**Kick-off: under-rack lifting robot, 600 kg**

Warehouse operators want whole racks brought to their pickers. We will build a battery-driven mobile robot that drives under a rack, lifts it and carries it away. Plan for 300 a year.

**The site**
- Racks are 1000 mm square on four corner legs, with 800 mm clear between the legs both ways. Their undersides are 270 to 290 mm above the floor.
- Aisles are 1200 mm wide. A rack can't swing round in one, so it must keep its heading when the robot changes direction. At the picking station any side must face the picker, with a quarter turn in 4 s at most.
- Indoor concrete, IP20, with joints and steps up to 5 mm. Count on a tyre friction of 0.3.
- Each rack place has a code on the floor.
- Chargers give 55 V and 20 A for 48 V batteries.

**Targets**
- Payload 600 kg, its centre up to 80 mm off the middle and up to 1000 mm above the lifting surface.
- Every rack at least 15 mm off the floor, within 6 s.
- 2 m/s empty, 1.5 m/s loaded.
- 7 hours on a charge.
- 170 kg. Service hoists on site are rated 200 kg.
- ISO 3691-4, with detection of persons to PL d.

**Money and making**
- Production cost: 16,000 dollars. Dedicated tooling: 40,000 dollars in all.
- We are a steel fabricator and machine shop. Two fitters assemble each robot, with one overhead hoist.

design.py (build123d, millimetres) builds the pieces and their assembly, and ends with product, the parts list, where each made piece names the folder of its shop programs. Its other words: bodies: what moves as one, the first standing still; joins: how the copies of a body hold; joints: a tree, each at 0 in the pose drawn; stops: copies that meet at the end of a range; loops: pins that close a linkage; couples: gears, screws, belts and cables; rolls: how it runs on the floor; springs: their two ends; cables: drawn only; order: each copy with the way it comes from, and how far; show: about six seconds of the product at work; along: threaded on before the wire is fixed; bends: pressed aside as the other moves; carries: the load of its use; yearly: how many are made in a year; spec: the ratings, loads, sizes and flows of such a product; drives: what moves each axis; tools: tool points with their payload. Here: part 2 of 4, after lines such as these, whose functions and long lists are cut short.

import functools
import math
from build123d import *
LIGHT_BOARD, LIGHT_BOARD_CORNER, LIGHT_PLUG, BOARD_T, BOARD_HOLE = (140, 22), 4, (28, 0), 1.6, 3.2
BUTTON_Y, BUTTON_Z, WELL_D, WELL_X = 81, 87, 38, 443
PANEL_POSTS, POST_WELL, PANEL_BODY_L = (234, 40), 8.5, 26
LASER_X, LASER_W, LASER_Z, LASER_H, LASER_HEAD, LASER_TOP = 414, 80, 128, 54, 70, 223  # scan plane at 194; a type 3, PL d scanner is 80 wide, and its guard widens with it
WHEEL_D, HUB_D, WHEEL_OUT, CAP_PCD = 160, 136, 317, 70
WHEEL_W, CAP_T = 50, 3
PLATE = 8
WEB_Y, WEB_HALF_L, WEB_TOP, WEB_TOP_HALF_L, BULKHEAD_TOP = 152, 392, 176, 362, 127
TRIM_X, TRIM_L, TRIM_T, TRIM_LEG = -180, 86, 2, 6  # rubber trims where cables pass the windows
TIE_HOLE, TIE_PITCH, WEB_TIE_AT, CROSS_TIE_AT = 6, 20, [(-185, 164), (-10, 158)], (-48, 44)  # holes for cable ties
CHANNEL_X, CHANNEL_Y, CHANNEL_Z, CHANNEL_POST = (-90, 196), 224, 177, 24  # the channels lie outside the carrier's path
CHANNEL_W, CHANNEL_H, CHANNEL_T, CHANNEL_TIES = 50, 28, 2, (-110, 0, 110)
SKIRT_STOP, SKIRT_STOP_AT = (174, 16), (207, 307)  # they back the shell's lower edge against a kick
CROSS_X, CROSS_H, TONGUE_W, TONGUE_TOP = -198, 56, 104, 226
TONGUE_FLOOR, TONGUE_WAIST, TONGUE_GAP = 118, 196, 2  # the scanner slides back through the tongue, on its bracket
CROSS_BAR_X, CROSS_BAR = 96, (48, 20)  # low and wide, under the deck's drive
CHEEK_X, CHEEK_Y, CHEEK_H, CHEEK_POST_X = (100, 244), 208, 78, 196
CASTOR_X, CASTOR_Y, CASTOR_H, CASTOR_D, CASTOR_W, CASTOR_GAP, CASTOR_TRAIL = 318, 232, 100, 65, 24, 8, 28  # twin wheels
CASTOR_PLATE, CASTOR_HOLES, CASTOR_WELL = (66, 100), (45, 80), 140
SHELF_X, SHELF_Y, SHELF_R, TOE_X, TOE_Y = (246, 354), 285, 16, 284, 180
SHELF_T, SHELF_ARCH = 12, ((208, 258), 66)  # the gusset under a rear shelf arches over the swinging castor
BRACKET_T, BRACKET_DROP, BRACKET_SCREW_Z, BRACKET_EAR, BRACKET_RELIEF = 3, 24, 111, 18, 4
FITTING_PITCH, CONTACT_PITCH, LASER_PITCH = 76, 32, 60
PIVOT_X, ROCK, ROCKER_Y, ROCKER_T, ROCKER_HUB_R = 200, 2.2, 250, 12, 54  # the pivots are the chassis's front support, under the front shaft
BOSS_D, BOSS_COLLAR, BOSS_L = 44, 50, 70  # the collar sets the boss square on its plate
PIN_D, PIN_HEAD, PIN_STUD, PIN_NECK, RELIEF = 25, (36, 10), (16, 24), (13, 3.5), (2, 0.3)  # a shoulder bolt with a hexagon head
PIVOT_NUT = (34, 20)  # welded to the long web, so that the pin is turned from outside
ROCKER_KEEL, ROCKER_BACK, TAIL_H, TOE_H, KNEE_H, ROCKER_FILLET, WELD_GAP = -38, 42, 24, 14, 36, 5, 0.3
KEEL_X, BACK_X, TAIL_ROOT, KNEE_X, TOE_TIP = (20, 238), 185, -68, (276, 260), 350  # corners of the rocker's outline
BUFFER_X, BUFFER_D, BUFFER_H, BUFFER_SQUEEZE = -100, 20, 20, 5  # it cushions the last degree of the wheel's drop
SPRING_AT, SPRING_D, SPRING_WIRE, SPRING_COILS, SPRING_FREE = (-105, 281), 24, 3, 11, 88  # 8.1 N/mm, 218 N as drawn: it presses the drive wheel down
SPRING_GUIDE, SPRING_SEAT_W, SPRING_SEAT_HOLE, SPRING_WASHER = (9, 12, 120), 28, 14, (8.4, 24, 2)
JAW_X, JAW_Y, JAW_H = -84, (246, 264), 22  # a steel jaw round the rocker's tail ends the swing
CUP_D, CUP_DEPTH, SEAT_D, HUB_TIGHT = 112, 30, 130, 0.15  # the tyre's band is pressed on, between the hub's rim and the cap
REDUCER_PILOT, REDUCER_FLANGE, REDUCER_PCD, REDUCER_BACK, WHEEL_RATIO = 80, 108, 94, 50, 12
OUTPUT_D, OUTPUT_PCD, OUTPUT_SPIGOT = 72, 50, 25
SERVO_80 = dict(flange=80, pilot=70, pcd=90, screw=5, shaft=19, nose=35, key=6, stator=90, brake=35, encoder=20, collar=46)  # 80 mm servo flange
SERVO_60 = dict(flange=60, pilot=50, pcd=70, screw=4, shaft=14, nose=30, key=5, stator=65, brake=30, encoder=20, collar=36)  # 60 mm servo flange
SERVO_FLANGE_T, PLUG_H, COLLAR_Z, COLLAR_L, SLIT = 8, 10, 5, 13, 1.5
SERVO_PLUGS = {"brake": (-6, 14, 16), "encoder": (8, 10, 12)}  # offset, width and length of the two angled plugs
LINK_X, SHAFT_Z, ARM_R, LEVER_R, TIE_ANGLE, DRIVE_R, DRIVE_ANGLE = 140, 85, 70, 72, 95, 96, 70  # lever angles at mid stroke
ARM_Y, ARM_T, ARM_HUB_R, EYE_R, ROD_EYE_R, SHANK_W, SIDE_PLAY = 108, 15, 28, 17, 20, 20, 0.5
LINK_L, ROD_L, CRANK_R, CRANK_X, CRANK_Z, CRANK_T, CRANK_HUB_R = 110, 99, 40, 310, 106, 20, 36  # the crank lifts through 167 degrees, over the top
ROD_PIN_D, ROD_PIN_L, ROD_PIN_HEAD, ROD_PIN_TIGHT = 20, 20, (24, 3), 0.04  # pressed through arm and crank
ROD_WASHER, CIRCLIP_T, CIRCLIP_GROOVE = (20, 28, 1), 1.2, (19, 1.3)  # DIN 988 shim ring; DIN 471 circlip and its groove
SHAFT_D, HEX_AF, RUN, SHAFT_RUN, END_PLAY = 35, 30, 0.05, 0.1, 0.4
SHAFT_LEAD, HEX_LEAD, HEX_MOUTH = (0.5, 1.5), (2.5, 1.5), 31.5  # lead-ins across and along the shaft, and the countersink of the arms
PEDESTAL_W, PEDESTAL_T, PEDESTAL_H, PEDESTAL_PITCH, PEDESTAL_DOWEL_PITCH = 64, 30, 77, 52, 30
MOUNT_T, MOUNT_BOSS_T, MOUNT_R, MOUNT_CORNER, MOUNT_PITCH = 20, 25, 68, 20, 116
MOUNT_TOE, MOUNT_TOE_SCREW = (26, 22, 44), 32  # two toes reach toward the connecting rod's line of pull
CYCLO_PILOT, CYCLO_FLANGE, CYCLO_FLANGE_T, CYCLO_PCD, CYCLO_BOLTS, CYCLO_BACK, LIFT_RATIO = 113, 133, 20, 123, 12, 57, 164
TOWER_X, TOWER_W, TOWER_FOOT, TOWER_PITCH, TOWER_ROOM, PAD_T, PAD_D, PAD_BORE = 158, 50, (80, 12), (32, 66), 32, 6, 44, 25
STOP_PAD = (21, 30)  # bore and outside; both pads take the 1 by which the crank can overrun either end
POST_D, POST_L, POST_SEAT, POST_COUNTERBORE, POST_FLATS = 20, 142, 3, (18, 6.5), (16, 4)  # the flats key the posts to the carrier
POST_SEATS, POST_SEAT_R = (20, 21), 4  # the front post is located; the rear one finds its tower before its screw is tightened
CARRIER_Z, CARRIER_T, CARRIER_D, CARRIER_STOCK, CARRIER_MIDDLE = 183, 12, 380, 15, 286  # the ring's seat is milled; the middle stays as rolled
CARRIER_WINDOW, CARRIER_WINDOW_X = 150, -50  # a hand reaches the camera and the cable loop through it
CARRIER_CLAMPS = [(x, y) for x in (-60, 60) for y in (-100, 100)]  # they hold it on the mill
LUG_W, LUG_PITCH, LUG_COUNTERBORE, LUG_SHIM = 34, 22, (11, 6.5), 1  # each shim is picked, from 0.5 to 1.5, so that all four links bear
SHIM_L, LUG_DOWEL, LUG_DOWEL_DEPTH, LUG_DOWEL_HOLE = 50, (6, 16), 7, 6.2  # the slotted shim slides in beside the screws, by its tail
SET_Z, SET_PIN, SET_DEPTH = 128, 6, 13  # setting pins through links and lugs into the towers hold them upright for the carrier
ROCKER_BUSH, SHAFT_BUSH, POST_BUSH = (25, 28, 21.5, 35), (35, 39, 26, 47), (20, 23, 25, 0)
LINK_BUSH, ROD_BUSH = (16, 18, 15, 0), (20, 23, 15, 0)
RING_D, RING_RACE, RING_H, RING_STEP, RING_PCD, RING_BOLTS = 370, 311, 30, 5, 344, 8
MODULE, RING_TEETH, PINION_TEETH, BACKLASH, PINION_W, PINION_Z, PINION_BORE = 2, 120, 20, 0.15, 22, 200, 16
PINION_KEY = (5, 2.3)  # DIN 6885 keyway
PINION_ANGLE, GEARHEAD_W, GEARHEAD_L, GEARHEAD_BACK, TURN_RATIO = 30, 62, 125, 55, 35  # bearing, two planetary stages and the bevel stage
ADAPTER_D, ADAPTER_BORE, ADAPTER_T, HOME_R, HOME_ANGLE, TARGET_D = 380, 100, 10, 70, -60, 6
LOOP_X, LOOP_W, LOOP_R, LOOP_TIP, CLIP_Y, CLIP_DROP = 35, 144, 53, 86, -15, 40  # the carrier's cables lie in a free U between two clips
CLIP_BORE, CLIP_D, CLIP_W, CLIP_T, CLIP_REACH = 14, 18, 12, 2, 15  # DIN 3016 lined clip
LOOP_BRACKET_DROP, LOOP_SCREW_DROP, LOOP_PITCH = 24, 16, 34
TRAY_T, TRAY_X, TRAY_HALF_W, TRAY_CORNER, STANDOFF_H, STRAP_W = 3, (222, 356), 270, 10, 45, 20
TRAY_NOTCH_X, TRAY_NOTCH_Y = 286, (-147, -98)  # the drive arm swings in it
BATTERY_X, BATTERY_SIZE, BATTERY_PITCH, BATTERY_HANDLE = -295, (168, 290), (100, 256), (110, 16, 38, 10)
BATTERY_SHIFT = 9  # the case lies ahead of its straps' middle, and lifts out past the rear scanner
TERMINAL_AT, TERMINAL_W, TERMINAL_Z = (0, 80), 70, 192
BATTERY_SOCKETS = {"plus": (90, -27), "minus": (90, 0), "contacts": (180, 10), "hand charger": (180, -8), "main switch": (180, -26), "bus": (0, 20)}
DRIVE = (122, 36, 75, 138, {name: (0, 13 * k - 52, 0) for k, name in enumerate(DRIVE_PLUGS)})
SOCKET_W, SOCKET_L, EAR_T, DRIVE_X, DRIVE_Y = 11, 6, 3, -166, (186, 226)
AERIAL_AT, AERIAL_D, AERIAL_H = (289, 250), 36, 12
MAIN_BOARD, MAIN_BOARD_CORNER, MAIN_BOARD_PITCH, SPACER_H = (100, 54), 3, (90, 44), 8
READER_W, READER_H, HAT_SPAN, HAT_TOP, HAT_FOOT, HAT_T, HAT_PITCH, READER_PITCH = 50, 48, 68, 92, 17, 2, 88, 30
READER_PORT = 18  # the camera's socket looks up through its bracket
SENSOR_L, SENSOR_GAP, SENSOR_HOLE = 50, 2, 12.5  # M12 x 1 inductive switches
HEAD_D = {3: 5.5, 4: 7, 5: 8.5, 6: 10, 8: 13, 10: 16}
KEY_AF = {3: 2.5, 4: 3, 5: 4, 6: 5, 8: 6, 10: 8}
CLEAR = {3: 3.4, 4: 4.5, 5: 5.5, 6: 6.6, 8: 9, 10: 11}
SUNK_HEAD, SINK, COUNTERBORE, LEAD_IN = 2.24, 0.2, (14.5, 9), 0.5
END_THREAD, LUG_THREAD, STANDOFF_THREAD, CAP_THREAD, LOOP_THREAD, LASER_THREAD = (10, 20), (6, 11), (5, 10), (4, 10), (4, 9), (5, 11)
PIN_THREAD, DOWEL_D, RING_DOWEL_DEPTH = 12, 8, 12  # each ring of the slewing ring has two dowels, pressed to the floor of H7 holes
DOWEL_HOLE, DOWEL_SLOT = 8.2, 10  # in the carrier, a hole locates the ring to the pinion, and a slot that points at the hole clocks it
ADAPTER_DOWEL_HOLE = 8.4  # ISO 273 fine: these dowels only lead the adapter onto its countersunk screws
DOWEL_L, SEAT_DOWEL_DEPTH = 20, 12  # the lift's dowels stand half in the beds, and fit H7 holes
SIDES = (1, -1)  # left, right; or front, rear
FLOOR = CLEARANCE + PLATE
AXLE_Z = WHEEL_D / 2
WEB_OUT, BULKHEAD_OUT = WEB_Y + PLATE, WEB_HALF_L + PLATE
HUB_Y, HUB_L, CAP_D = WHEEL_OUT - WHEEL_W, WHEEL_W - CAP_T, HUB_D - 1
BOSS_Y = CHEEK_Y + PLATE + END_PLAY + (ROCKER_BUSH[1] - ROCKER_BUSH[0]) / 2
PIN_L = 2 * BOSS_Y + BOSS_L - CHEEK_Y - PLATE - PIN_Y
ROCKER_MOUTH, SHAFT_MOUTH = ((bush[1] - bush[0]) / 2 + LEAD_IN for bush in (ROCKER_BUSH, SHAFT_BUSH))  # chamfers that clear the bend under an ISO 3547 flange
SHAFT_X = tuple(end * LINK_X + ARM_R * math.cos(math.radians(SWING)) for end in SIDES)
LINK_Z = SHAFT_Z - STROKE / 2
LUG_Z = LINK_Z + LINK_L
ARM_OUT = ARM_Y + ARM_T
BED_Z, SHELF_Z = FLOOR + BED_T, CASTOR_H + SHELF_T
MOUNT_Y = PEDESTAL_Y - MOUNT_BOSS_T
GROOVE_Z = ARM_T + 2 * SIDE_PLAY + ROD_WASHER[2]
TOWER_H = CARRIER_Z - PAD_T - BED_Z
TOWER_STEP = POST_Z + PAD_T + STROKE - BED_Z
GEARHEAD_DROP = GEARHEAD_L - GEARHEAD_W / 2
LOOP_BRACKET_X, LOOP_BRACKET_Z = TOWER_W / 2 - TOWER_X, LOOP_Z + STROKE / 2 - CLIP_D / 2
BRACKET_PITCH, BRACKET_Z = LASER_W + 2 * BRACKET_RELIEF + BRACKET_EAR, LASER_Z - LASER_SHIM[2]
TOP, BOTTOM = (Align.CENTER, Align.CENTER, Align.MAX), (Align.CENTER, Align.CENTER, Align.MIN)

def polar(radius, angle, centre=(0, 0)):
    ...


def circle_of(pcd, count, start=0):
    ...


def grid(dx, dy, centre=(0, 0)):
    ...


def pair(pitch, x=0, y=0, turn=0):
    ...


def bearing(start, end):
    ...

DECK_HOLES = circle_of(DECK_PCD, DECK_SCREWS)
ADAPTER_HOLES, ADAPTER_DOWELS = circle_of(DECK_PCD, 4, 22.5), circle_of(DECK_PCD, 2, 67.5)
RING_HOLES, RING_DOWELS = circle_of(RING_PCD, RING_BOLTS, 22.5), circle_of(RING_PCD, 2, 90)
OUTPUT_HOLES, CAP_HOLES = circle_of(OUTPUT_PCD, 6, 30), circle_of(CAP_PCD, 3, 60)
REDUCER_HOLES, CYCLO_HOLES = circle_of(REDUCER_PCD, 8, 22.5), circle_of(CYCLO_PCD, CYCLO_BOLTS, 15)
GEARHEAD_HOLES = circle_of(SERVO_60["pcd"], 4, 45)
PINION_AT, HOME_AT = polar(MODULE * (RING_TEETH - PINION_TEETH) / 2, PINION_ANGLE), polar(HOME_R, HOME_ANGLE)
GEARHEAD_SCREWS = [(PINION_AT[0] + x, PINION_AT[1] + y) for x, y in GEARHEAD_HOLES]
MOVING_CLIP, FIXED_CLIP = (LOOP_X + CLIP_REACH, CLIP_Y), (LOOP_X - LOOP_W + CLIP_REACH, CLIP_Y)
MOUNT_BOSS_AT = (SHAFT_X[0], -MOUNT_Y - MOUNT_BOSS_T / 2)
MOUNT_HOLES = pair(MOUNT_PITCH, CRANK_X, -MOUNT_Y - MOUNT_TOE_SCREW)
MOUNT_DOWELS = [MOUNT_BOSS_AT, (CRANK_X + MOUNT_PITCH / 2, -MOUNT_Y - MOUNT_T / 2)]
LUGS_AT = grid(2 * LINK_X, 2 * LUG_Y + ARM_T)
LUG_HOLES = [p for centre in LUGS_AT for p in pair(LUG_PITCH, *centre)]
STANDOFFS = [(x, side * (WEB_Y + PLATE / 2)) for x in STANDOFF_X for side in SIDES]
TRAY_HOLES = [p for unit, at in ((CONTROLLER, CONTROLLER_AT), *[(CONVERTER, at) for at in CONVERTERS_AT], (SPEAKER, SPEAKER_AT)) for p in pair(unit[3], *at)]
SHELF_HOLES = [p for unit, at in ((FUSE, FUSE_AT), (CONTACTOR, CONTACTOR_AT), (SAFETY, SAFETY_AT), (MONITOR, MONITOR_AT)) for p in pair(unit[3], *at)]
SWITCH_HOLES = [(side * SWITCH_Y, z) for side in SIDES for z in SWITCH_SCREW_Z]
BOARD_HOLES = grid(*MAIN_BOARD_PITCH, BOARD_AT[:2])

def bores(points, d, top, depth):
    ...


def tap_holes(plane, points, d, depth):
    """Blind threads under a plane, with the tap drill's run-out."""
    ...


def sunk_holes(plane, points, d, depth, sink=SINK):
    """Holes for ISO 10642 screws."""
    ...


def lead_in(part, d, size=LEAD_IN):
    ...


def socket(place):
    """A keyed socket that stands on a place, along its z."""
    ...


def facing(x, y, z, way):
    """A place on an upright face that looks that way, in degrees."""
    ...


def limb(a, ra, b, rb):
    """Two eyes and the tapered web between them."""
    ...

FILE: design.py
def make_cross_web():
    with BuildPart() as web:
        Box(2 * WEB_Y, CROSS_H, PLATE, align=(Align.CENTER, Align.MIN, Align.MIN))
        bores(pair(TIE_PITCH, *CROSS_TIE_AT), TIE_HOLE, PLATE, PLATE)
    return web.part


def make_cross_bar():
    with BuildPart() as bar:
        Box(CROSS_BAR[0], 2 * WEB_Y, CROSS_BAR[1], align=BOTTOM)
    return bar.part


BULKHEAD_HOLES = grid(*PANEL_POSTS, (0, BUTTON_Z)) + pair(FITTING_PITCH, 0, BUTTON_Z) + pair(BRACKET_PITCH, 0, BRACKET_SCREW_Z) + SWITCH_HOLES


def make_bulkhead():
    with BuildPart() as bulkhead:
        with BuildSketch() as outline:
            with Locations((0, FLOOR)):
                Rectangle(2 * WEB_OUT, BULKHEAD_TOP - FLOOR, align=(Align.CENTER, Align.MIN))
                Rectangle(TONGUE_W, TONGUE_TOP - FLOOR, align=(Align.CENTER, Align.MIN))  # closes the laser's notch on both sides of the scanner
            body, head = LASER_W / 2 + TONGUE_GAP, LASER_HEAD / 2 + TONGUE_GAP
            half = [(body, TONGUE_FLOOR), (body, LASER_Z + LASER_H + TONGUE_GAP), (head, TONGUE_WAIST), (head, TONGUE_TOP)]
            Polygon(*half, *[(-x, z) for x, z in reversed(half)], align=None, mode=Mode.SUBTRACT)
            fillet(outline.vertices().filter_by(lambda v: abs(v.X) < WEB_Y), PLATE / 2)
        extrude(amount=PLATE)
        bores(BULKHEAD_HOLES, 4, PLATE, PLATE)
    return bulkhead.part


def make_gusset():
    with BuildPart() as gusset:
        Box(CHEEK_Y - WEB_OUT, CASTOR_H - FLOOR, PLATE, align=(Align.CENTER, Align.MIN, Align.MIN))
    return gusset.part


def make_shelf_gusset():
    """It carries a rear shelf's whole front edge; x and y are the robot's y and z."""
    (inner, outer), crown = SHELF_ARCH
    with BuildPart() as gusset:
        with BuildSketch():
            with Locations((WEB_OUT, FLOOR)):
                Rectangle(SHELF_Y - WEB_OUT, CASTOR_H - FLOOR, align=Align.MIN)
            with Locations(((inner + outer) / 2, FLOOR)):
                RectangleRounded(outer - inner, 2 * (crown - FLOOR), 2 * PLATE, mode=Mode.SUBTRACT)
        extrude(amount=PLATE)
    return gusset.part


def make_skirt_stop():
    with BuildPart() as bar:
        Box(*SKIRT_STOP, PLATE, align=BOTTOM)
    return bar.part


CHANNEL_HOLES = [p for x in CHANNEL_TIES for p in pair(TIE_PITCH, x, 0, 90)]


def make_cable_channel():
    """A folded U."""
    with BuildPart() as channel:
        with BuildSketch(Plane.YZ):
            for inset, mode in ((0, Mode.ADD), (CHANNEL_T, Mode.SUBTRACT)):
                with Locations((0, inset)):
                    RectangleRounded(CHANNEL_W - 2 * inset, 2 * CHANNEL_H, 2 * CHANNEL_T - inset, align=(Align.CENTER, Align.MIN), mode=mode)
            Rectangle(CHANNEL_W, CHANNEL_H, align=(Align.CENTER, Align.MIN), mode=Mode.INTERSECT)
        extrude(amount=(CHANNEL_X[1] - CHANNEL_X[0]) / 2, both=True)
        bores(CHANNEL_HOLES, TIE_HOLE, CHANNEL_T, CHANNEL_T)
    return channel.part


def make_edge_trim():
    """A rubber U on a window's upper edge, which is z = 0."""
    with BuildPart() as trim:
        with Locations((0, 0, TRIM_LEG)):
            Box(TRIM_L, PLATE + 2 * TRIM_T, TRIM_LEG + TRIM_T, align=TOP)
        fillet(trim.edges().filter_by(Axis.X).group_by(Axis.Z)[0], TRIM_T)
        Box(TRIM_L, PLATE, TRIM_LEG, align=BOTTOM, mode=Mode.SUBTRACT)
    return trim.part


def make_pivot_cheek():
    """Its origin is on the pivot; a post carries the cable channel."""
    with BuildPart() as cheek:
        with BuildSketch() as outline:
            with Locations((CHEEK_X[0] - PIVOT_X, FLOOR - AXLE_Z)):
                Rectangle(CHEEK_X[1] - CHEEK_X[0], CHEEK_H, align=Align.MIN)
            with Locations((CHEEK_POST_X - PIVOT_X, FLOOR - AXLE_Z)):
                Rectangle(CHANNEL_POST, CHANNEL_Z - FLOOR, align=(Align.CENTER, Align.MIN))
            fillet(outline.vertices().group_by(Axis.Y)[1], PLATE)
        extrude(amount=PLATE)
        bores([(0, 0)], PIN_D, PLATE, PLATE)
    return cheek.part


def make_pivot_nut():
    with BuildPart() as nut:
        Cylinder(PIVOT_NUT[0] / 2, PIVOT_NUT[1], align=BOTTOM)
        bores([(0, 0)], PIN_STUD[0], PIVOT_NUT[1], PIVOT_NUT[1])
    return nut.part

# The rocker's underside over its buffer, and the jaw that its tail meets, from the pivot
TAIL = FLOOR + BUFFER_H - BUFFER_SQUEEZE + (PIVOT_X - BUFFER_X + BUFFER_D / 2) * math.tan(math.radians(ROCK)) - AXLE_Z
SPRING_Z, SPRING_TOP = AXLE_Z + TAIL + TAIL_H + PLATE, FLOOR + SPRING_GUIDE[2]
JAW_Z = [(z + way * (PIVOT_X - JAW_X) * math.sin(math.radians(ROCK))) / math.cos(math.radians(ROCK)) for z, way in ((TAIL, -1), (TAIL + TAIL_H, 1))]


def make_rocker_stop():
    """x and y are the robot's y and z; a post carries the cable channel."""
    low, high = (AXLE_Z + z for z in JAW_Z)
    with BuildPart() as stop:
        with BuildSketch() as outline:
            with Locations((WEB_OUT, FLOOR)):
                Rectangle(JAW_Y[1] - WEB_OUT, high + JAW_H - FLOOR, align=Align.MIN)
            with Locations((CHANNEL_Y, FLOOR)):
                Rectangle(CHANNEL_POST, CHANNEL_Z - FLOOR, align=(Align.CENTER, Align.MIN))
            with Locations((JAW_Y[0], low)):
                Rectangle(JAW_Y[1], high - low, align=Align.MIN, mode=Mode.SUBTRACT)
            fillet(outline.vertices().filter_by(lambda v: v.X > WEB_OUT + 1 and abs(v.Y - high - JAW_H) < 0.01), PLATE)
            fillet(outline.vertices().filter_by(lambda v: abs(v.X - JAW_Y[0]) < 0.01), PLATE / 4)
        extrude(amount=PLATE)
    return stop.part


SHELF_THREADS = sorted({(round(-x - CASTOR_X), round(abs(y) - CASTOR_Y)) for x, y in SHELF_HOLES})  # either rear shelf takes the units of both


def make_shelf(inner_x, inner_y, thickness, threads=()):
    """A castor's seat; its origin is on the swivel axis."""
    with BuildPart() as shelf:
        with BuildSketch() as outline:
            with Locations((inner_x - CASTOR_X, inner_y - CASTOR_Y)):
                Rectangle(SHELF_X[1] - inner_x, SHELF_Y - inner_y, align=Align.MIN)
            fillet(outline.vertices().group_by(Axis.Y)[-1].sort_by(Axis.X)[-1], SHELF_R)
        extrude(amount=thickness)
        bores(grid(*CASTOR_HOLES), CLEAR[8], thickness, thickness)
        if threads:
            bores(threads, 4, thickness, thickness)
    return shelf.part


def make_rear_shelf():
    return make_shelf(SHELF_X[0], WEB_OUT, SHELF_T, SHELF_THREADS)


def make_rocker_shelf():
    return make_shelf(TOE_X, TOE_Y, PLATE)


def make_castor_plate():
    with BuildPart() as plate:
        with BuildSketch():
            RectangleRounded(*CASTOR_PLATE, 12)
        extrude(amount=-PLATE)
        Cylinder(27, 14, align=TOP)
        Cylinder(10, 28, align=TOP)
        bores(grid(*CASTOR_HOLES), 8, 0, PLATE)
    return plate.part


CASTOR_AXLE = (-CASTOR_TRAIL, CASTOR_D / 2 - CASTOR_H)


def make_castor_fork():
    """One leg, between the two wheels."""
    with BuildPart() as fork:
        with Locations((0, 0, -14.2)):
            Cylinder(30, 14, align=TOP)
        extrude(Plane.XZ * limb((-3, -38), 20, CASTOR_AXLE, 13), CASTOR_GAP / 2 - 0.2, both=True)
        with Locations(Location((CASTOR_AXLE[0], 0, CASTOR_AXLE[1]), (90, 0, 0))):
            Cylinder(6, CASTOR_GAP + 2 * CASTOR_W - 1)
            with Locations([(0, 0, side * (CASTOR_GAP / 2 + CASTOR_W - 1.5)) for side in SIDES]):
                Cylinder(9, 2.6)
        bores([(0, 0)], 20.1, 0, 30)
    return fork.part


def make_castor_wheel():
    """z = 0 is the face toward the fork."""
    with BuildPart() as wheel:
        Cylinder(CASTOR_D / 2, CASTOR_W, align=BOTTOM)
        fillet(wheel.edges().filter_by(GeomType.CIRCLE), 4)
        bores([(0, 0)], 12.1, CASTOR_W, CASTOR_W)
        bores([(0, 0)], 20, CASTOR_W, 3)
    return wheel.part


# ======== Rockers and wheel drives


def make_rocker_plate():
    """Its origin is on the wheel's axis; x forward, y up."""
    toe, rear = CASTOR_H + PLATE - AXLE_Z, SPRING_AT[0] - SPRING_SEAT_W / 2 - ROCKER_FILLET
    with BuildPart() as rocker:
        with BuildSketch() as outline:
            underside = [(rear, TAIL), (-KEEL_X[0], TAIL), *[(x, ROCKER_KEEL) for x in KEEL_X], (KNEE_X[0], toe), (TOE_TIP, toe)]
            back = [(TOE_TIP, toe + TOE_H), (KNEE_X[1], toe + KNEE_H), (BACK_X, ROCKER_BACK), (0, ROCKER_BACK), (TAIL_ROOT, TAIL + TAIL_H), (rear, TAIL + TAIL_H)]
            Polygon(*underside, *back, align=None)
            fillet(outline.vertices().filter_by(lambda v: abs(v.X) > ROCKER_HUB_R), ROCKER_FILLET)
            Circle(ROCKER_HUB_R)
        extrude(amount=ROCKER_T)
        bores([(0, 0)], REDUCER_PILOT, ROCKER_T, ROCKER_T)
        lead_in(rocker, REDUCER_PILOT)
        bores([(PIVOT_X, 0)], BOSS_D + WELD_GAP, ROCKER_T, ROCKER_T)
        bores(REDUCER_HOLES, CLEAR[6], ROCKER_T, ROCKER_T)
    return rocker.part


def make_rocker_boss():
    """z = 0 is its inner end; the collar lies against the rocker's plate."""
    with BuildPart() as boss:
        Cylinder(BOSS_D / 2, BOSS_L, align=BOTTOM)
        Cylinder(BOSS_COLLAR / 2, ROCKER_Y - BOSS_Y, align=BOTTOM)
        rims = boss.edges().filter_by(GeomType.CIRCLE).group_by(Axis.Z)
        chamfer(rims[0] + rims[-1], LEAD_IN)
        bores([(0, 0)], ROCKER_BUSH[1], BOSS_L, BOSS_L)
        lead_in(boss, ROCKER_BUSH[1], ROCKER_MOUTH)
    return boss.part


def make_rocker_pin():
    """z = 0 is the shoulder that seats on the pivot nut."""
    with BuildPart() as pin:
        Cylinder((PIN_D - RUN) / 2, PIN_L, align=BOTTOM)
        chamfer(pin.edges().group_by(Axis.Z)[0], 2 * LEAD_IN)
        Cylinder(PIN_STUD[0] / 2, PIN_STUD[1], align=TOP)
        chamfer(pin.edges().group_by(Axis.Z)[0], 3 * LEAD_IN)
        with BuildSketch(Plane.XY.offset(PIN_L)):
            RegularPolygon(PIN_HEAD[0] / 2, 6, major_radius=False)
        extrude(amount=PIN_HEAD[1])
        for z, d, width in ((0, *PIN_NECK), (PIN_L, PIN_D - 2 * RELIEF[1], RELIEF[0])):  # reliefs at the shoulders
            with BuildSketch(Plane.XY.offset(z)):
                Circle(PIN_HEAD[0] / 2)
                Circle(d / 2, mode=Mode.SUBTRACT)
            extrude(amount=-width, mode=Mode.SUBTRACT)
    return pin.part


def make_spring_seat():
    """It is welded across the rocker's tail; its origin is under the spring, and y points outward."""
    with BuildPart() as seat:
        with BuildSketch():
            Circle(SPRING_SEAT_W / 2)
            Rectangle(SPRING_SEAT_W, SPRING_AT[1] - ROCKER_Y, align=(Align.CENTER, Align.MAX))
        extrude(amount=PLATE)
        bores([(0, 0)], SPRING_SEAT_HOLE, PLATE, PLATE)
    return seat.part


def make_rocker_spring():
    return make_ring(SPRING_D - 2 * SPRING_WIRE, SPRING_D, SPRING_TOP - SPRING_Z)


def make_spring_guide():
    """Its length sets the spring's preload."""
    return make_ring(*SPRING_GUIDE)


def make_wheel_hub():
    with BuildPart() as hub:
        Cylinder((SEAT_D + HUB_TIGHT) / 2, HUB_L, align=BOTTOM)
        chamfer(hub.edges().group_by(Axis.Z)[-1], 2 * LEAD_IN)
        Cylinder(CAP_D / 2, CAP_T, align=BOTTOM)
        bores([(0, 0)], CUP_D, CUP_DEPTH, CUP_DEPTH)
        bores([(0, 0)], OUTPUT_SPIGOT, HUB_L, HUB_L)
        lead_in(hub, OUTPUT_SPIGOT)
        bores(OUTPUT_HOLES, CLEAR[8], HUB_L, HUB_L - CUP_DEPTH)
        bores(OUTPUT_HOLES, COUNTERBORE[0], HUB_L, COUNTERBORE[1])
        tap_holes(Plane.XY.offset(HUB_L), CAP_HOLES, *CAP_THREAD)
    return hub.part


def make_hub_cap():
    with BuildPart() as cap:
        Cylinder(CAP_D / 2, CAP_T, align=BOTTOM)
        sunk_holes(Plane.XY.offset(CAP_T), CAP_HOLES, 4, CAP_T, 0)
    return cap.part


def make_tyre():
    with BuildPart() as tyre:
        Cylinder(WHEEL_D / 2, WHEEL_W, align=BOTTOM)
        fillet(tyre.edges().filter_by(GeomType.CIRCLE), 3)
        bores([(0, 0)], SEAT_D, WHEEL_W, WHEEL_W)
        for top in (CAP_T, WHEEL_W):
            bores([(0, 0)], HUB_D, top, CAP_T)
    return tyre.part


def servo_holes(servo):
    return circle_of(servo["pcd"], 4, 45)


def servo_section(servo):
    """A square whose corners are cut back to clear the flange's screws."""
    with BuildSketch() as section:
        Rectangle(servo["flange"], servo["flange"])
        across = servo["pcd"] - HEAD_D[servo["screw"]] - 2
        Rectangle(across, across, rotation=45, mode=Mode.INTERSECT)
    return section.sketch


def make_stator(servo):
    """The flange's face is z = 0, the shaft points to +z, the plugs to +y."""
    with BuildPart() as stator:
        with BuildSketch():
            RectangleRounded(servo["flange"], servo["flange"], 6)
        extrude(amount=-SERVO_FLANGE_T)
        extrude(servo_section(servo), -servo["stator"])
        Cylinder(servo["pilot"] / 2 - RUN / 2, 3, align=BOTTOM)
        bores([(0, 0)], servo["shaft"] + 0.1, 3, servo["stator"] + 3)
        bores([(0, 0)], servo["flange"] / 2 + 1, -14, servo["stator"] - 26)
        bores(servo_holes(servo), CLEAR[servo["screw"]], 0, SERVO_FLANGE_T)
    return stator.part


def make_rotor(servo):
    with BuildPart() as rotor:
        with Locations((0, 0, servo["nose"])):
            Cylinder(servo["shaft"] / 2, servo["nose"] + servo["stator"] + servo["brake"] + 4, align=TOP)
        chamfer(rotor.edges().group_by(Axis.Z)[-1], LEAD_IN)
        with Locations((0, 0, -14.2)):  # magnets
            Cylinder(servo["flange"] / 4, servo["stator"] - 26.4, align=TOP)
        with Locations((servo["shaft"] / 2 - 0.5, 0, 8)):  # DIN 6885 key
            Box(servo["key"] - 1, servo["key"], servo["nose"] - 11, align=BOTTOM)
    return rotor.part


def servo_plug(servo, part):
    """The middle and the size of the angled plug for power and brake, or of the encoder's."""
    z = servo["stator"] + (servo["brake"] / 2 if part == "brake" else servo["brake"] + servo["encoder"] / 2)
    x, width, length = SERVO_PLUGS[part]
    return (x, (servo["flange"] + PLUG_H) / 2, -z), (width, PLUG_H, length)


def make_servo_tail(servo, part):
    """The brake or the encoder, with its plug."""
    start = servo["stator"] + (servo["brake"] if part == "encoder" else 0)
    with BuildPart() as tail:
        extrude(Pos(0, 0, -start) * servo_section(servo), -servo[part])
        bores([(0, 0)], servo["shaft"] + 1, -start, servo["brake"] if part == "brake" else 6)
        middle, size = servo_plug(servo, part)
        with Locations(middle):
            Box(*size)
    return tail.part


def collar_seat(servo):
    """Where the head of the clamping collar's screw bears, in the motor's coordinates."""
    return Location((-servo["shaft"] / 2 - servo["screw"], servo["screw"], COLLAR_Z + COLLAR_L / 2), (-90, 0, 0))


def motor_seat(plane, servo, length):
    """A reducer's square flange for its motor, whose face is the plane; z points into the reducer."""
    with Locations(plane):
        Box(servo["flange"], servo["flange"], length, align=BOTTOM)
        bores([(0, 0)], servo["pilot"], 4, 4)
        bores(servo_holes(servo), servo["screw"], 12, 12)
        Cylinder(servo["collar"] / 2 + 1, COLLAR_Z + COLLAR_L + 1, align=BOTTOM, mode=Mode.SUBTRACT)
        with Locations(collar_seat(servo)):  # the key's way to the collar
            Cylinder(servo["screw"], servo["flange"], align=BOTTOM, mode=Mode.SUBTRACT)


def make_input(servo, length):
    """A reducer's keyed input sleeve with its slit collar; z = 0 is the motor's face."""
    screw, collar = servo["screw"], servo["collar"]
    with BuildPart() as sleeve:
        with Locations((0, 0, COLLAR_Z)):
            Cylinder(servo["shaft"] / 2 + 6, length - COLLAR_Z, align=BOTTOM)
            Cylinder(collar / 2, COLLAR_L, align=BOTTOM)
            Box(collar, SLIT, servo["nose"] - COLLAR_Z, align=(Align.MAX, Align.CENTER, Align.MIN), mode=Mode.SUBTRACT)
        with Locations(collar_seat(servo)):
            for d, top, depth in ((2 * screw, collar, collar), (CLEAR[screw], 0, screw), (screw, 0, collar)):
                bores([(0, 0)], d, top, depth)
        bores([(0, 0)], servo["shaft"], servo["nose"] + 1, servo["nose"])
        with Locations((servo["shaft"] / 2, 0, 0)):
            Box(servo["key"] - 1, servo["key"], servo["nose"], align=BOTTOM, mode=Mode.SUBTRACT)
    return sleeve.part


def make_flange_reducer(pilot, flange, flange_t, holes, screw, nose, back):
    """The case of a reducer with a flange output; z = 0 is its seating face."""
    with BuildPart() as case:
        Cylinder(pilot / 2 - RUN / 2, nose, align=BOTTOM)
        chamfer(case.edges().group_by(Axis.Z)[-1], 2 * LEAD_IN)
        Cylinder(flange / 2, flange_t, align=TOP)
        Cylinder(pilot / 2, back - 15, align=TOP)
        motor_seat(Plane.XY.offset(-back), SERVO_80, 15)
        bores([(0, 0)], OUTPUT_D + 0.1, nose, nose + 4.2)
        bores([(0, 0)], SERVO_80["shaft"] + 12.1, 0, back)
        bores(holes, screw, 0, flange_t)
    return case.part


def make_output(face):
    """A reducer's output flange on its main bearings."""
    with BuildPart() as output:
        with Locations((0, 0, face)):
            Cylinder(OUTPUT_D / 2, face + 4, align=TOP)
            Cylinder((OUTPUT_SPIGOT - RUN) / 2, 5, align=BOTTOM)
        chamfer(output.edges().group_by(Axis.Z)[-1], LEAD_IN)
        bores(OUTPUT_HOLES, 8, face, 16)
    return output.part


# ======== Lift


def make_cross_shaft():
    radius, half = (SHAFT_D - SHAFT_RUN) / 2, ARM_OUT - SIDE_PLAY
    neck = radius - SHAFT_LEAD[0]
    with BuildPart() as shaft:
        with BuildSketch(Plane.XZ):
            end = [(radius, ARM_Y - SHAFT_LEAD[1]), (neck, ARM_Y), (neck, half - HEX_LEAD[1]), (neck - HEX_LEAD[0], half), (0, half)]
            Polygon(*end, *[(r, -z) for r, z in reversed(end)], align=None)
        revolve(axis=Axis.Z)
        for end in SIDES:
            with BuildSketch(Plane.XY.offset(end * ARM_Y)):
                Circle(SHAFT_D)
                RegularPolygon((HEX_AF - RUN) / 2, 6, major_radius=False, mode=Mode.SUBTRACT)
            extrude(amount=end * ARM_T, mode=Mode.SUBTRACT)
            tap_holes(Plane((0, 0, end * half), z_dir=(0, 0, end)), [(0, 0)], *END_THREAD)
    return shaft.part


def foot_plane(y, z):
    """The underside of a piece whose y is up."""
    return Plane((0, y, z), (1, 0, 0), (0, -1, 0))


def dowel_holes(plane, points):
    with Locations(plane), Locations(*points):
        CounterSinkHole(DOWEL_D / 2, DOWEL_D / 2 + LEAD_IN, SEAT_DOWEL_DEPTH, counter_sink_angle=90)


def make_pedestal():
    """Its origin is on the shaft, at the face that takes the bush's flange; y is up."""
    foot = foot_plane(BED_Z - SHAFT_Z, -PEDESTAL_T / 2)
    with BuildPart() as pedestal:
        with Locations((0, BED_Z - SHAFT_Z, 0)):
            Box(PEDESTAL_W, PEDESTAL_H, PEDESTAL_T, align=(Align.CENTER, Align.MIN, Align.MAX))
        bores([(0, 0)], SHAFT_BUSH[1], 0, PEDESTAL_T)
        chamfer(pedestal.faces().sort_by(Axis.Z)[-1].inner_wires()[0].edges(), SHAFT_MOUTH)
        with Locations(foot):
            bores(pair(PEDESTAL_PITCH), CLEAR[6], 0, PEDESTAL_H)
        dowel_holes(foot, pair(PEDESTAL_DOWEL_PITCH))
    return pedestal.part


ARM_PINS, ROD_SEAT = [polar(ARM_R, 180), polar(LEVER_R, TIE_ANGLE)], polar(DRIVE_R, DRIVE_ANGLE)


def make_arm(driven):
    """A bell crank, drawn at mid stroke."""
    with BuildPart() as arm:
        with BuildSketch():
            for pin in ARM_PINS:
                add(limb((0, 0), ARM_HUB_R, pin, EYE_R))
            if driven:
                add(limb((0, 0), ARM_HUB_R, ROD_SEAT, ROD_EYE_R))
                add(limb(ARM_PINS[1], EYE_R, ROD_SEAT, ROD_EYE_R))
            RegularPolygon(HEX_AF / 2, 6, major_radius=False, mode=Mode.SUBTRACT)
        extrude(amount=ARM_T)
        with Locations(Location((0, 0, ARM_T)), Location((0, 0, 0), (180, 0, 0))):
            Cone(HEX_MOUTH / 2 - 2, HEX_MOUTH / 2, 2, align=TOP, mode=Mode.SUBTRACT)
        bores(ARM_PINS, PIN_THREAD, ARM_T, ARM_T)
        if driven:
            bores([ROD_SEAT], ROD_PIN_D, ARM_T, ARM_T)
            chamfer(arm.edges().filter_by(GeomType.CIRCLE).filter_by(lambda e: abs(2 * e.radius - ROD_PIN_D) < 0.01).sort_by(Axis.Z)[0], LEAD_IN)
    return arm.part


def make_lift_arm():
    return make_arm(False)


def make_drive_arm():
    return make_arm(True)


LINK_SET_HOLES = pair(2 * (SET_Z - LINK_Z) - LINK_L, LINK_L / 2)  # two, so that a link fits either way up


def make_bar(length, eye=EYE_R, bush=LINK_BUSH, holes=()):
    with BuildPart() as bar:
        with BuildSketch() as outline:
            Rectangle(length, SHANK_W, align=(Align.MIN, Align.CENTER))
            with Locations((0, 0), (length, 0)):
                Circle(eye)
            fillet(outline.vertices().filter_by(lambda v: abs(abs(v.Y) - SHANK_W / 2) < 0.01), eye)
        extrude(amount=ARM_T)
        bores([(0, 0), (length, 0)], bush[1], ARM_T, ARM_T)
        chamfer([e for w in bar.faces().sort_by(Axis.Z)[-1].inner_wires() for e in w.edges()], LEAD_IN)
        if holes:
            bores(holes, CLEAR[SET_PIN], ARM_T, ARM_T)
    return bar.part


def make_lift_link():
    return make_bar(LINK_L, holes=LINK_SET_HOLES)


def make_tie_rod():
    return make_bar(2 * LINK_X)


def make_connecting_rod():
    return make_bar(ROD_L, ROD_EYE_R, ROD_BUSH)


def make_rod_pin():
    """z = 0 is the face of the arm or crank; the head lies behind it."""
    with BuildPart() as pin:
        Cylinder((ROD_PIN_D - RUN) / 2, ROD_PIN_L, align=BOTTOM)
        chamfer(pin.edges().group_by(Axis.Z)[-1], LEAD_IN)
        Cylinder((ROD_PIN_D + ROD_PIN_TIGHT) / 2, ARM_T, align=TOP)
        with Locations((0, 0, -ARM_T)):
            Cylinder(ROD_PIN_HEAD[0] / 2, ROD_PIN_HEAD[1], align=TOP)
        for z, width, d in ((-ARM_T, RELIEF[0], ROD_PIN_D - 2 * RELIEF[1]), (GROOVE_Z, CIRCLIP_GROOVE[1], CIRCLIP_GROOVE[0])):
            with BuildSketch(Plane.XY.offset(z)):
                Circle(ROD_PIN_HEAD[0] / 2)
                Circle(d / 2, mode=Mode.SUBTRACT)
            extrude(amount=width, mode=Mode.SUBTRACT)
    return pin.part


def make_crank():
    with BuildPart() as crank:
        extrude(limb((0, 0), CRANK_HUB_R, (CRANK_R, 0), ROD_EYE_R), CRANK_T)
        bores([(0, 0)], OUTPUT_SPIGOT, CRANK_T, CRANK_T)
        bores([(CRANK_R, 0)], ROD_PIN_D, CRANK_T, CRANK_T)
        bores([(CRANK_R, 0)], ROD_PIN_HEAD[0] + 1, CRANK_T - ARM_T, CRANK_T - ARM_T)
        chamfer(crank.edges(Select.LAST).filter_by(GeomType.CIRCLE).sort_by(SortBy.RADIUS)[0], LEAD_IN)
        bores(OUTPUT_HOLES, CLEAR[8], CRANK_T, CRANK_T)
        bores(OUTPUT_HOLES, COUNTERBORE[0], CRANK_T, COUNTERBORE[1])
    return crank.part


MOUNT_SHAFT, MOUNT_FOOT = (SHAFT_X[0] - CRANK_X, SHAFT_Z - CRANK_Z), BED_Z - CRANK_Z


def on_mount_foot(points):
    """From the robot's plan to the mount's underside."""
    return [(x - CRANK_X, -y - MOUNT_Y) for x, y in points]


def make_reducer_mount():
    """It carries the reducer and the front shaft's right bush, so that the rod's pull stays within it. Its origin is on the crank's axis; y is up."""
    rear, foot, toe_top = MOUNT_SHAFT[0] - PEDESTAL_W / 2, foot_plane(MOUNT_FOOT, 0), MOUNT_FOOT + MOUNT_TOE[1]
    with BuildPart() as mount:
        with BuildSketch() as outline:
            with Locations((rear, MOUNT_FOOT)):
                Rectangle(-rear, PEDESTAL_H, align=Align.MIN)
                Rectangle(MOUNT_R - rear, -MOUNT_FOOT, align=Align.MIN)
            Circle(MOUNT_R)
            with Locations((0, MOUNT_FOOT)):
                Rectangle(2 * MOUNT_R, MOUNT_R, align=(Align.CENTER, Align.MAX), mode=Mode.SUBTRACT)
            fillet(outline.vertices().filter_by(lambda v: v.Y > 1 and v.X > rear + 1), MOUNT_CORNER / 2 + 0.5)
        extrude(amount=MOUNT_BOSS_T)
        with BuildSketch(Plane.XY.offset(MOUNT_T)):  # room for the crank
            with Locations((-MOUNT_R, toe_top)):
                RectangleRounded(3 * MOUNT_R, 3 * MOUNT_R, MOUNT_CORNER, align=Align.MIN)
            Rectangle(2 * (MOUNT_R - MOUNT_TOE[0]), 2 * MOUNT_R)
        extrude(amount=MOUNT_BOSS_T, mode=Mode.SUBTRACT)
        with Locations(pair(2 * MOUNT_R - MOUNT_TOE[0], 0, toe_top)):
            Box(*MOUNT_TOE, align=(Align.CENTER, Align.MAX, Align.MIN))
        bores([(0, 0)], CYCLO_PILOT, MOUNT_T, MOUNT_T)
        bores([MOUNT_SHAFT], SHAFT_BUSH[1], MOUNT_BOSS_T, MOUNT_BOSS_T)
        rims = mount.edges().filter_by(GeomType.CIRCLE).filter_by(lambda e: e.is_closed).group_by(Axis.Z)
        chamfer(rims[0].sort_by(SortBy.RADIUS)[-1], LEAD_IN)
        chamfer(mount.edges().filter_by(GeomType.CIRCLE).filter_by(lambda e: e.is_closed).sort_by(Axis.Z)[-1], SHAFT_MOUTH)
        bores(CYCLO_HOLES, 5, MOUNT_T, MOUNT_T)
        with Locations(foot):
            bores(on_mount_foot(pair(PEDESTAL_PITCH, *MOUNT_BOSS_AT)), CLEAR[6], 0, PEDESTAL_H)
            bores(on_mount_foot(MOUNT_HOLES), CLEAR[8], 0, MOUNT_TOE[1])
        dowel_holes(foot, on_mount_foot(MOUNT_DOWELS))
    return mount.part


TOWER_SIDES = [Plane((LINK_X - TOWER_X, side * TOWER_W / 2, SET_Z - BED_Z), (1, 0, 0), (0, side, 0)) for side in SIDES]
TOWER_FACE = Plane((-TOWER_W / 2, 0, LOOP_BRACKET_Z - LOOP_SCREW_DROP - BED_Z), (0, 1, 0), (-1, 0, 0))


def make_guide_tower():
    """Its -x looks toward the robot's middle."""
    with BuildPart() as tower:
        Box(TOWER_W, TOWER_W, TOWER_H, align=BOTTOM)
        Box(TOWER_W, *TOWER_FOOT, align=BOTTOM)
        bores([(0, 0)], POST_BUSH[1], TOWER_H, TOWER_H)
        chamfer(tower.faces().sort_by(Axis.Z)[-1].inner_wires()[0].edges(), LEAD_IN)
        bores([(0, 0)], TOWER_ROOM, TOWER_STEP, TOWER_STEP)  # the post's stop pad meets this step
        bores(grid(*TOWER_PITCH), CLEAR[6], TOWER_FOOT[1], TOWER_FOOT[1])
        dowel_holes(Plane.XY.rotated((180, 0, 0)), pair(TOWER_PITCH[1], turn=90))
        with Locations(TOWER_SIDES):
            bores([(0, 0)], SET_PIN, 0, SET_DEPTH)
        tap_holes(TOWER_FACE, pair(LOOP_PITCH), *LOOP_THREAD)
    return tower.part


def make_rest_pad():
    with BuildPart() as pad:
        Cylinder(PAD_D / 2, PAD_T, align=BOTTOM)
        bores([(0, 0)], PAD_BORE, PAD_T, PAD_T)
    return pad.part


def make_stop_pad():
    with BuildPart() as pad:
        Cylinder(STOP_PAD[1] / 2, PAD_T, align=BOTTOM)
        bores([(0, 0)], STOP_PAD[0], PAD_T, PAD_T)
    return pad.part


def make_guide_post():
    with BuildPart() as post:
        Cylinder((POST_D - RUN) / 2, POST_L, align=BOTTOM)
        chamfer(post.edges().filter_by(GeomType.CIRCLE), LEAD_IN)
        with Locations([(0, side * (POST_FLATS[0] - RUN + POST_D) / 2, POST_L) for side in SIDES]):
            Box(POST_D, POST_D, POST_FLATS[1], align=TOP, mode=Mode.SUBTRACT)
        for plane in (Plane.XY.offset(POST_L), Plane.XY.rotated((180, 0, 0))):
            tap_holes(plane, [(0, 0)], *END_THREAD)
    return post.part


def dowel_slot():
    with BuildSketch() as slot:
        with Locations(RING_DOWELS[1]):
            SlotOverall(DOWEL_SLOT, DOWEL_HOLE, rotation=bearing(*RING_DOWELS))
    return slot.sketch

def make_carrier():
    with BuildPart() as carrier:
        Cylinder(CARRIER_D / 2, CARRIER_T, align=BOTTOM)
        Cylinder(CARRIER_MIDDLE / 2, CARRIER_STOCK, align=BOTTOM)
        for points, d in ((pair(2 * TOWER_X), CLEAR[10]), (RING_HOLES, 10), (RING_DOWELS[:1], DOWEL_HOLE), ([PINION_AT], SERVO_60["pilot"]), ([HOME_AT], SENSOR_HOLE), ([MOVING_CLIP], 5),
                          (CARRIER_CLAMPS + LUG_HOLES, CLEAR[6]), ([(CARRIER_WINDOW_X, 0)], CARRIER_WINDOW)):
            bores(points, d, CARRIER_STOCK, CARRIER_STOCK)
        extrude(dowel_slot(), CARRIER_T, mode=Mode.SUBTRACT)
        seat = carrier.edges().filter_by_position(Axis.Z, CARRIER_T, CARRIER_T)
        chamfer([e for e in seat if any(math.dist(tuple(e.center())[:2], p) < DOWEL_SLOT for p in RING_DOWELS)], LEAD_IN)
        with Locations(Plane.XY.rotated((180, 0, 0))), Locations(LUGS_AT):
            CounterSinkHole(LUG_DOWEL_HOLE / 2, LUG_DOWEL_HOLE / 2 + 2 * LEAD_IN, CARRIER_STOCK, counter_sink_angle=90)
        with BuildSketch():
            for centre, length in zip(pair(2 * TOWER_X), POST_SEATS):
                with Locations(centre):
                    RectangleRounded(length, POST_FLATS[0], POST_SEAT_R)
        extrude(amount=POST_SEAT, mode=Mode.SUBTRACT)
        for points, (d, depth) in ((pair(2 * TOWER_X), POST_COUNTERBORE), (LUG_HOLES, LUG_COUNTERBORE)):
            bores(points, d, CARRIER_T, depth)
        sunk_holes(Plane.XY.offset(CARRIER_STOCK), GEARHEAD_SCREWS, 5, CARRIER_STOCK)
    return carrier.part


LUG_TOP = Plane((0, CARRIER_Z - LUG_SHIM - LUG_Z, ARM_T / 2), (1, 0, 0), (0, 1, 0))


def make_carrier_lug():
    """A dowel in its top finds the carrier; its tail takes the setting pin."""
    tail = (0, SET_Z - LUG_Z)
    with BuildPart() as lug:
        with BuildSketch():
            add(limb((0, 0), LUG_W / 2, tail, SHANK_W / 2))
            Rectangle(LUG_W, LUG_TOP.origin.Y, align=(Align.CENTER, Align.MIN))
        extrude(amount=ARM_T)
        bores([(0, 0)], PIN_THREAD, ARM_T, ARM_T)
        bores([tail], CLEAR[SET_PIN], ARM_T, ARM_T)
        tap_holes(LUG_TOP, pair(LUG_PITCH), *LUG_THREAD)
        with Locations(LUG_TOP):
            bores([(0, 0)], LUG_DOWEL[0], 0, LUG_DOWEL_DEPTH)
            with Locations((0, 0, -LUG_DOWEL_DEPTH)):  # the drill's point
                Cone(0, LUG_DOWEL[0] / 2, 0.3 * LUG_DOWEL[0], align=TOP, mode=Mode.SUBTRACT)
    return lug.part


def make_lug_shim():
    """A fork; its tail, toward +x, reaches the carrier's rim."""
    with BuildPart() as shim:
        with BuildSketch():
            with Locations((-LUG_W / 2, 0)):
                RectangleRounded(SHIM_L, ARM_T, 2, align=(Align.MIN, Align.CENTER))
            with Locations((-LUG_PITCH / 2, 0)):
                SlotCenterToCenter(2 * LUG_PITCH, CLEAR[6], mode=Mode.SUBTRACT)
        extrude(amount=LUG_SHIM)
    return shim.part


# ======== Deck drive


def gear_outline(teeth, root, tip, thin):
    """Involute teeth of 20 degrees, the first on +x, thinned by the backlash."""
    pitch, pressure = MODULE * teeth / 2, math.radians(20)
    base = pitch * math.cos(pressure)

    def half(radius):
        roll = math.acos(min(base / radius, 1))
        return math.degrees((math.pi * MODULE / 2 - thin) / (2 * pitch) + math.tan(pressure) - pressure - math.tan(roll) + roll)

    start = max(root, base)
    flank = (start, (start + tip) / 2, tip)
    step = 360 / teeth
    with BuildLine() as tooth:
        for way in SIDES:
            ThreePointArc(*[polar(r, way * half(r)) for r in flank])
            if root < start:
                Line(polar(root, way * half(start)), polar(start, way * half(start)))
        ThreePointArc(polar(tip, -half(tip)), (tip, 0), polar(tip, half(tip)))
        ThreePointArc(polar(root, half(start)), polar(root, step / 2), polar(root, step - half(start)))
    return Face(Wire([edge.rotate(Axis.Z, k * step) for k in range(teeth) for edge in tooth.edges()]))


def make_pinion():
    pitch = MODULE * PINION_TEETH / 2
    with BuildPart() as pinion:
        extrude(gear_outline(PINION_TEETH, pitch - 1.25 * MODULE, pitch + MODULE, BACKLASH), PINION_W, dir=(0, 0, 1))
        bores([(0, 0)], PINION_BORE, PINION_W, PINION_W)
        Box(PINION_BORE / 2 + PINION_KEY[1], PINION_KEY[0], PINION_W, align=(Align.MIN, Align.CENTER, Align.MIN), mode=Mode.SUBTRACT)
    return pinion.part


def make_outer_ring():
    with BuildPart() as ring:
        Cylinder(RING_D / 2, RING_H, align=BOTTOM)
        chamfer(ring.edges().filter_by(GeomType.CIRCLE), 2 * LEAD_IN)
        bores([(0, 0)], RING_RACE + 0.1, RING_H, RING_H)
        with Locations((0, 0, (RING_H + RING_STEP) / 2)):  # raceway
            Torus(RING_RACE / 2, 6.1, mode=Mode.SUBTRACT)
        bores(RING_HOLES, CLEAR[10], RING_H, RING_H)
        bores(RING_HOLES, 17.5, RING_H, 11)
        bores(RING_DOWELS, DOWEL_D, RING_DOWEL_DEPTH, RING_DOWEL_DEPTH)
    return ring.part


def make_inner_ring():
    pitch = MODULE * RING_TEETH / 2
    with BuildPart() as ring:
        Cylinder(RING_RACE / 2, RING_H, align=BOTTOM)
        with Locations((0, 0, (RING_H - RING_STEP) / 2)):  # the row of balls
            Torus(RING_RACE / 2, 6)
        extrude(gear_outline(RING_TEETH, pitch - MODULE + 0.2, pitch + 1.25 * MODULE, -BACKLASH), RING_H, dir=(0, 0, 1), mode=Mode.SUBTRACT)
        bores(DECK_HOLES + ADAPTER_HOLES, 8, RING_H, 20)
        bores(ADAPTER_DOWELS, DOWEL_D, RING_H, RING_DOWEL_DEPTH)
    return ring.part


def make_deck_adapter():
    with BuildPart() as adapter:
        Cylinder(ADAPTER_D / 2, ADAPTER_T, align=BOTTOM)
        for points, d in (([(0, 0)], ADAPTER_BORE), (DECK_HOLES, CLEAR[8]), (ADAPTER_DOWELS, ADAPTER_DOWEL_HOLE), ([HOME_AT], TARGET_D)):
            bores(points, d, ADAPTER_T, ADAPTER_T)
        sunk_holes(Plane.XY.offset(ADAPTER_T), ADAPTER_HOLES, 8, ADAPTER_T)
    return adapter.part


GEARHEAD_SEAT = Plane((-GEARHEAD_BACK, 0, -GEARHEAD_DROP), (0, 1, 0), (1, 0, 0))


def make_gearhead():
    """z = 0 is its seating face; the motor lies toward -x, with its plugs on top."""
    with BuildPart() as case:
        with BuildSketch():
            RectangleRounded(GEARHEAD_W, GEARHEAD_W, 2)
        extrude(amount=-GEARHEAD_L)
        Cylinder(SERVO_60["pilot"] / 2 - RUN / 2, 5, align=BOTTOM)
        motor_seat(GEARHEAD_SEAT, SERVO_60, GEARHEAD_BACK - GEARHEAD_W / 2)
        with Locations(GEARHEAD_SEAT):
            Cylinder(SERVO_60["shaft"] / 2 + 6.05, GEARHEAD_BACK - 10.4, align=BOTTOM, mode=Mode.SUBTRACT)
        bores([(0, 0)], 20.1, 5, GEARHEAD_DROP + 20)
        bores(GEARHEAD_HOLES, 5, 0, 12)
    return case.part


def make_gearhead_shaft():
    seat = PINION_Z - CARRIER_Z
    with BuildPart() as shaft:
        with Locations((0, 0, seat)):
            Cylinder(10, seat + GEARHEAD_DROP + 14.8, align=TOP)
            Cylinder(PINION_BORE / 2 - 0.01, PINION_W - 1, align=BOTTOM)
        chamfer(shaft.edges().group_by(Axis.Z)[-1], LEAD_IN)
        with Locations((PINION_BORE / 2 - 0.5, 0, seat + 1)):  # DIN 6885 key
            Box(5, 5, PINION_W - 4, align=BOTTOM)
        bores([(0, 0)], 5, seat + PINION_W - 1, 14)
    return shaft.part


LOOP_BRACKET_L = FIXED_CLIP[0] + CLIP_D / 2 - LOOP_BRACKET_X
LOOP_BRACKET_HOLE = (FIXED_CLIP[0] - LOOP_BRACKET_X, CLIP_Y)


def make_loop_bracket():
    """An angle on the rear tower; its origin is on the tower's face, at the height of its top."""
    with BuildPart() as bracket:
        with BuildSketch(Plane.XZ):
            for inset, mode in ((0, Mode.ADD), (BRACKET_T, Mode.SUBTRACT)):
                with Locations((inset, -inset)):
                    RectangleRounded(2 * LOOP_BRACKET_L, 2 * LOOP_BRACKET_L, 2 * BRACKET_T - inset, align=(Align.MIN, Align.MAX), mode=mode)
            Rectangle(LOOP_BRACKET_L, LOOP_BRACKET_DROP, align=(Align.MIN, Align.MAX), mode=Mode.INTERSECT)
        extrude(amount=TOWER_W / 2, both=True)
        bores([LOOP_BRACKET_HOLE], 4, 0, BRACKET_T)
        with Locations(Plane.YZ):
            bores(pair(LOOP_PITCH, 0, -LOOP_SCREW_DROP), CLEAR[4], BRACKET_T, BRACKET_T)
    return bracket.part


def make_cable_clip():
    """Its origin is under its screw; the cables run along y."""
    with BuildPart() as clip:
        with BuildSketch(Plane.XZ):
            with Locations((-CLIP_W / 2, 0)):
                Rectangle(CLIP_REACH + CLIP_W / 2, CLIP_T, align=Align.MIN)
            with Locations((CLIP_REACH, CLIP_D / 2)):
                Circle(CLIP_D / 2)
                Circle(CLIP_BORE / 2, mode=Mode.SUBTRACT)
        extrude(amount=CLIP_W / 2, both=True)
        bores([(0, 0)], 5.3, CLIP_T, CLIP_T)
    return clip.part


# ======== Electrics


def make_control_tray():
    with BuildPart() as tray:
        with BuildSketch() as outline:
            with Locations((sum(TRAY_X) / 2, 0)):
                Rectangle(TRAY_X[1] - TRAY_X[0], 2 * TRAY_HALF_W)
            with Locations((TRAY_NOTCH_X, TRAY_NOTCH_Y[0])):
                Rectangle(TRAY_NOTCH_X, TRAY_NOTCH_Y[1] - TRAY_NOTCH_Y[0], align=(Align.MAX, Align.MIN), mode=Mode.SUBTRACT)
            fillet(outline.vertices(), TRAY_CORNER)
        extrude(amount=TRAY_T)
        for points, d in ((STANDOFFS[:4], CLEAR[5]), (TRAY_HOLES, 4), (BOARD_HOLES, 3)):
            bores(points, d, TRAY_T, TRAY_T)
    return tray.part


def make_battery_strap():
    """Screwed to the battery, and clamped to the long webs by the shell's standoffs."""
    with BuildPart() as strap:
        with BuildSketch():
            SlotCenterToCenter(2 * WEB_Y + PLATE, STRAP_W, rotation=90)
        extrude(amount=TRAY_T)
        bores(pair(2 * WEB_Y + PLATE, turn=90) + pair(BATTERY_PITCH[1], turn=90), CLEAR[5], TRAY_T, TRAY_T)
    return strap.part


def battery_socket(name):
    way, offset = BATTERY_SOCKETS[name]
    return facing(*polar(offset, way + 90, polar(TERMINAL_W / 2, way, TERMINAL_AT)), TERMINAL_Z - FLOOR, way)


def make_battery():
    height = WEB_TOP - FLOOR
    with BuildPart() as battery:
        with Locations((BATTERY_SHIFT, 0)):
            Box(*BATTERY_SIZE, height - 4, align=BOTTOM)
        chamfer(battery.edges().filter_by(Axis.Z) + battery.edges().group_by(Axis.Z)[0], 5)
        with Locations(grid(*BATTERY_PITCH)):
            Cylinder(8, height, align=BOTTOM)
        with Locations(TERMINAL_AT):
            Box(TERMINAL_W, TERMINAL_W, height + 28, align=BOTTOM)
        for name in BATTERY_SOCKETS:
            socket(battery_socket(name))
        length, width, rise, bar = BATTERY_HANDLE
        with BuildSketch(Plane.YZ.offset(BATTERY_SHIFT)), Locations((-width, height - 4)):
            RectangleRounded(length, 2 * rise, 2 * bar)
            RectangleRounded(length - 2 * bar, 2 * (rise - bar), bar, mode=Mode.SUBTRACT)
        extrude(amount=width / 2, both=True)
        bores(grid(*BATTERY_PITCH), 5, height, 10)
    return battery.part


def unit_socket(size, name):
    side, x, z = size[4][name]
    return facing(x, side * size[1] / 2, z, 90 * side) if side else Location((x, z, size[2]))


def make_unit(size, fins=0):
    """A boxed unit with two ears, and cooling grooves in its lid."""
    length, width, height, pitch, sockets = size
    with BuildPart() as unit:
        Box(length, width, height, align=BOTTOM)
        fillet(unit.edges().filter_by(Axis.Z), 2)
        with BuildSketch():
            RectangleRounded(pitch + 12, min(width, 30) - 6, 3)
        extrude(amount=EAR_T)
        bores(pair(pitch), CLEAR[4], EAR_T, EAR_T)
        if fins:
            with Locations((0, 0, height)), GridLocations(0, width / (fins + 1), 1, fins):
                Box(length, 2.5, 4, align=TOP, mode=Mode.SUBTRACT)
        for name in sockets:
            socket(unit_socket(size, name))
    return unit.part


def make_drive():
    with BuildPart() as drive:
        add(make_unit(DRIVE))
        with Locations([(0, side * DRIVE[1] / 2, z) for side in SIDES for z in range(15, DRIVE[2] - 10, 10)]):
            Box(DRIVE[0] - 20, 6, 4, mode=Mode.SUBTRACT)
    return drive.part


def make_aerial():
    with BuildPart() as aerial:
        Cylinder(AERIAL_D / 2, AERIAL_H, align=BOTTOM)
        fillet(aerial.edges().group_by(Axis.Z)[-1], 3)
    return aerial.part


def make_interface_board():
    with BuildPart() as board:
        with BuildSketch():
            RectangleRounded(*MAIN_BOARD, MAIN_BOARD_CORNER)
        extrude(amount=BOARD_T)
        bores(grid(*MAIN_BOARD_PITCH), BOARD_HOLE, BOARD_T, BOARD_T)
    return board.part


def make_reader_bracket():
    """A hat over the base plate's camera hole."""
    height, half = HAT_TOP - FLOOR, HAT_SPAN / 2
    with BuildPart() as bracket:
        with BuildSketch(Plane.XZ) as section:
            outer = [(half + HAT_FOOT, HAT_T), (half, HAT_T), (half, height)]
            inner = [(half - HAT_T, height - HAT_T), (half - HAT_T, 0), (half + HAT_FOOT, 0)]
            Polygon(*outer, *[(-x, z) for x, z in reversed(inner + outer)], *inner, align=None)
            for corners, radius in (((outer[2], inner[1]), 2 * HAT_T), ((outer[1], inner[0]), HAT_T)):
                fillet(section.vertices().filter_by(lambda v: min(math.dist((abs(v.X), v.Y), c) for c in corners) < 0.01), radius)
        extrude(amount=READER_W / 2, both=True)
        bores(pair(HAT_PITCH), CLEAR[4], HAT_T, HAT_T)
        bores(pair(READER_PITCH), CLEAR[4], height, HAT_T)
        bores([(0, 0)], READER_PORT, height, HAT_T)
    return bracket.part


def make_floor_camera():
    with BuildPart() as camera:
        Box(READER_W, READER_W, READER_H - 14, align=TOP)
        fillet(camera.edges().filter_by(Axis.Z), 4)
        Cylinder(20, READER_H, align=TOP)
        bores([(0, 0)], 16, 2 - READER_H, 2)
        bores(pair(READER_PITCH), 4, 0, 8)
        socket(Location())
    return camera.part


def make_sensor():
    """z = 0 is its sensing face."""
    with BuildPart() as sensor:
        Cylinder(6, SENSOR_L, align=TOP)
        chamfer(sensor.edges().filter_by(GeomType.CIRCLE), LEAD_IN)
    return sensor.part


# ======== Standard parts


def hex_socket(top, across, depth):
    with BuildSketch() as socket:
        RegularPolygon(across / 2, 6, major_radius=False)
    extrude(Pos(0, 0, top) * socket.sketch, -depth, mode=Mode.SUBTRACT)


@functools.cache
def make_cap_screw(d, length, low=False):
    head = 0.6 * d if low else d  # DIN 7984 or ISO 4762
    with BuildPart() as screw:
        Cylinder(HEAD_D[d] / 2, head, align=BOTTOM)
        Cylinder(d / 2, length, align=TOP)
        chamfer(screw.edges().group_by(Axis.Z)[0] + screw.edges().group_by(Axis.Z)[-1], d / 10)
        hex_socket(head, KEY_AF[d] - low, 0.55 * head)
    return screw.part


@functools.cache
def make_sunk_screw(d, length):
    with BuildPart() as screw:
        Cone(d / 2, SUNK_HEAD * d / 2, (SUNK_HEAD - 1) * d / 2, align=TOP)
        Cylinder(d / 2, length, align=TOP)
        chamfer(screw.edges().group_by(Axis.Z)[0], d / 10)
        hex_socket(0, 0.62 * d, 0.44 * d)
    return screw.part


@functools.cache
def make_dome_screw(d, length, head, height):
    with BuildPart() as screw:
        Cylinder(head / 2, height, align=BOTTOM)
        fillet(screw.edges().group_by(Axis.Z)[-1], 0.8 * height)
        Cylinder(d / 2, length, align=TOP)
        hex_socket(height, 0.6 * d, 0.6 * height)
    return screw.part
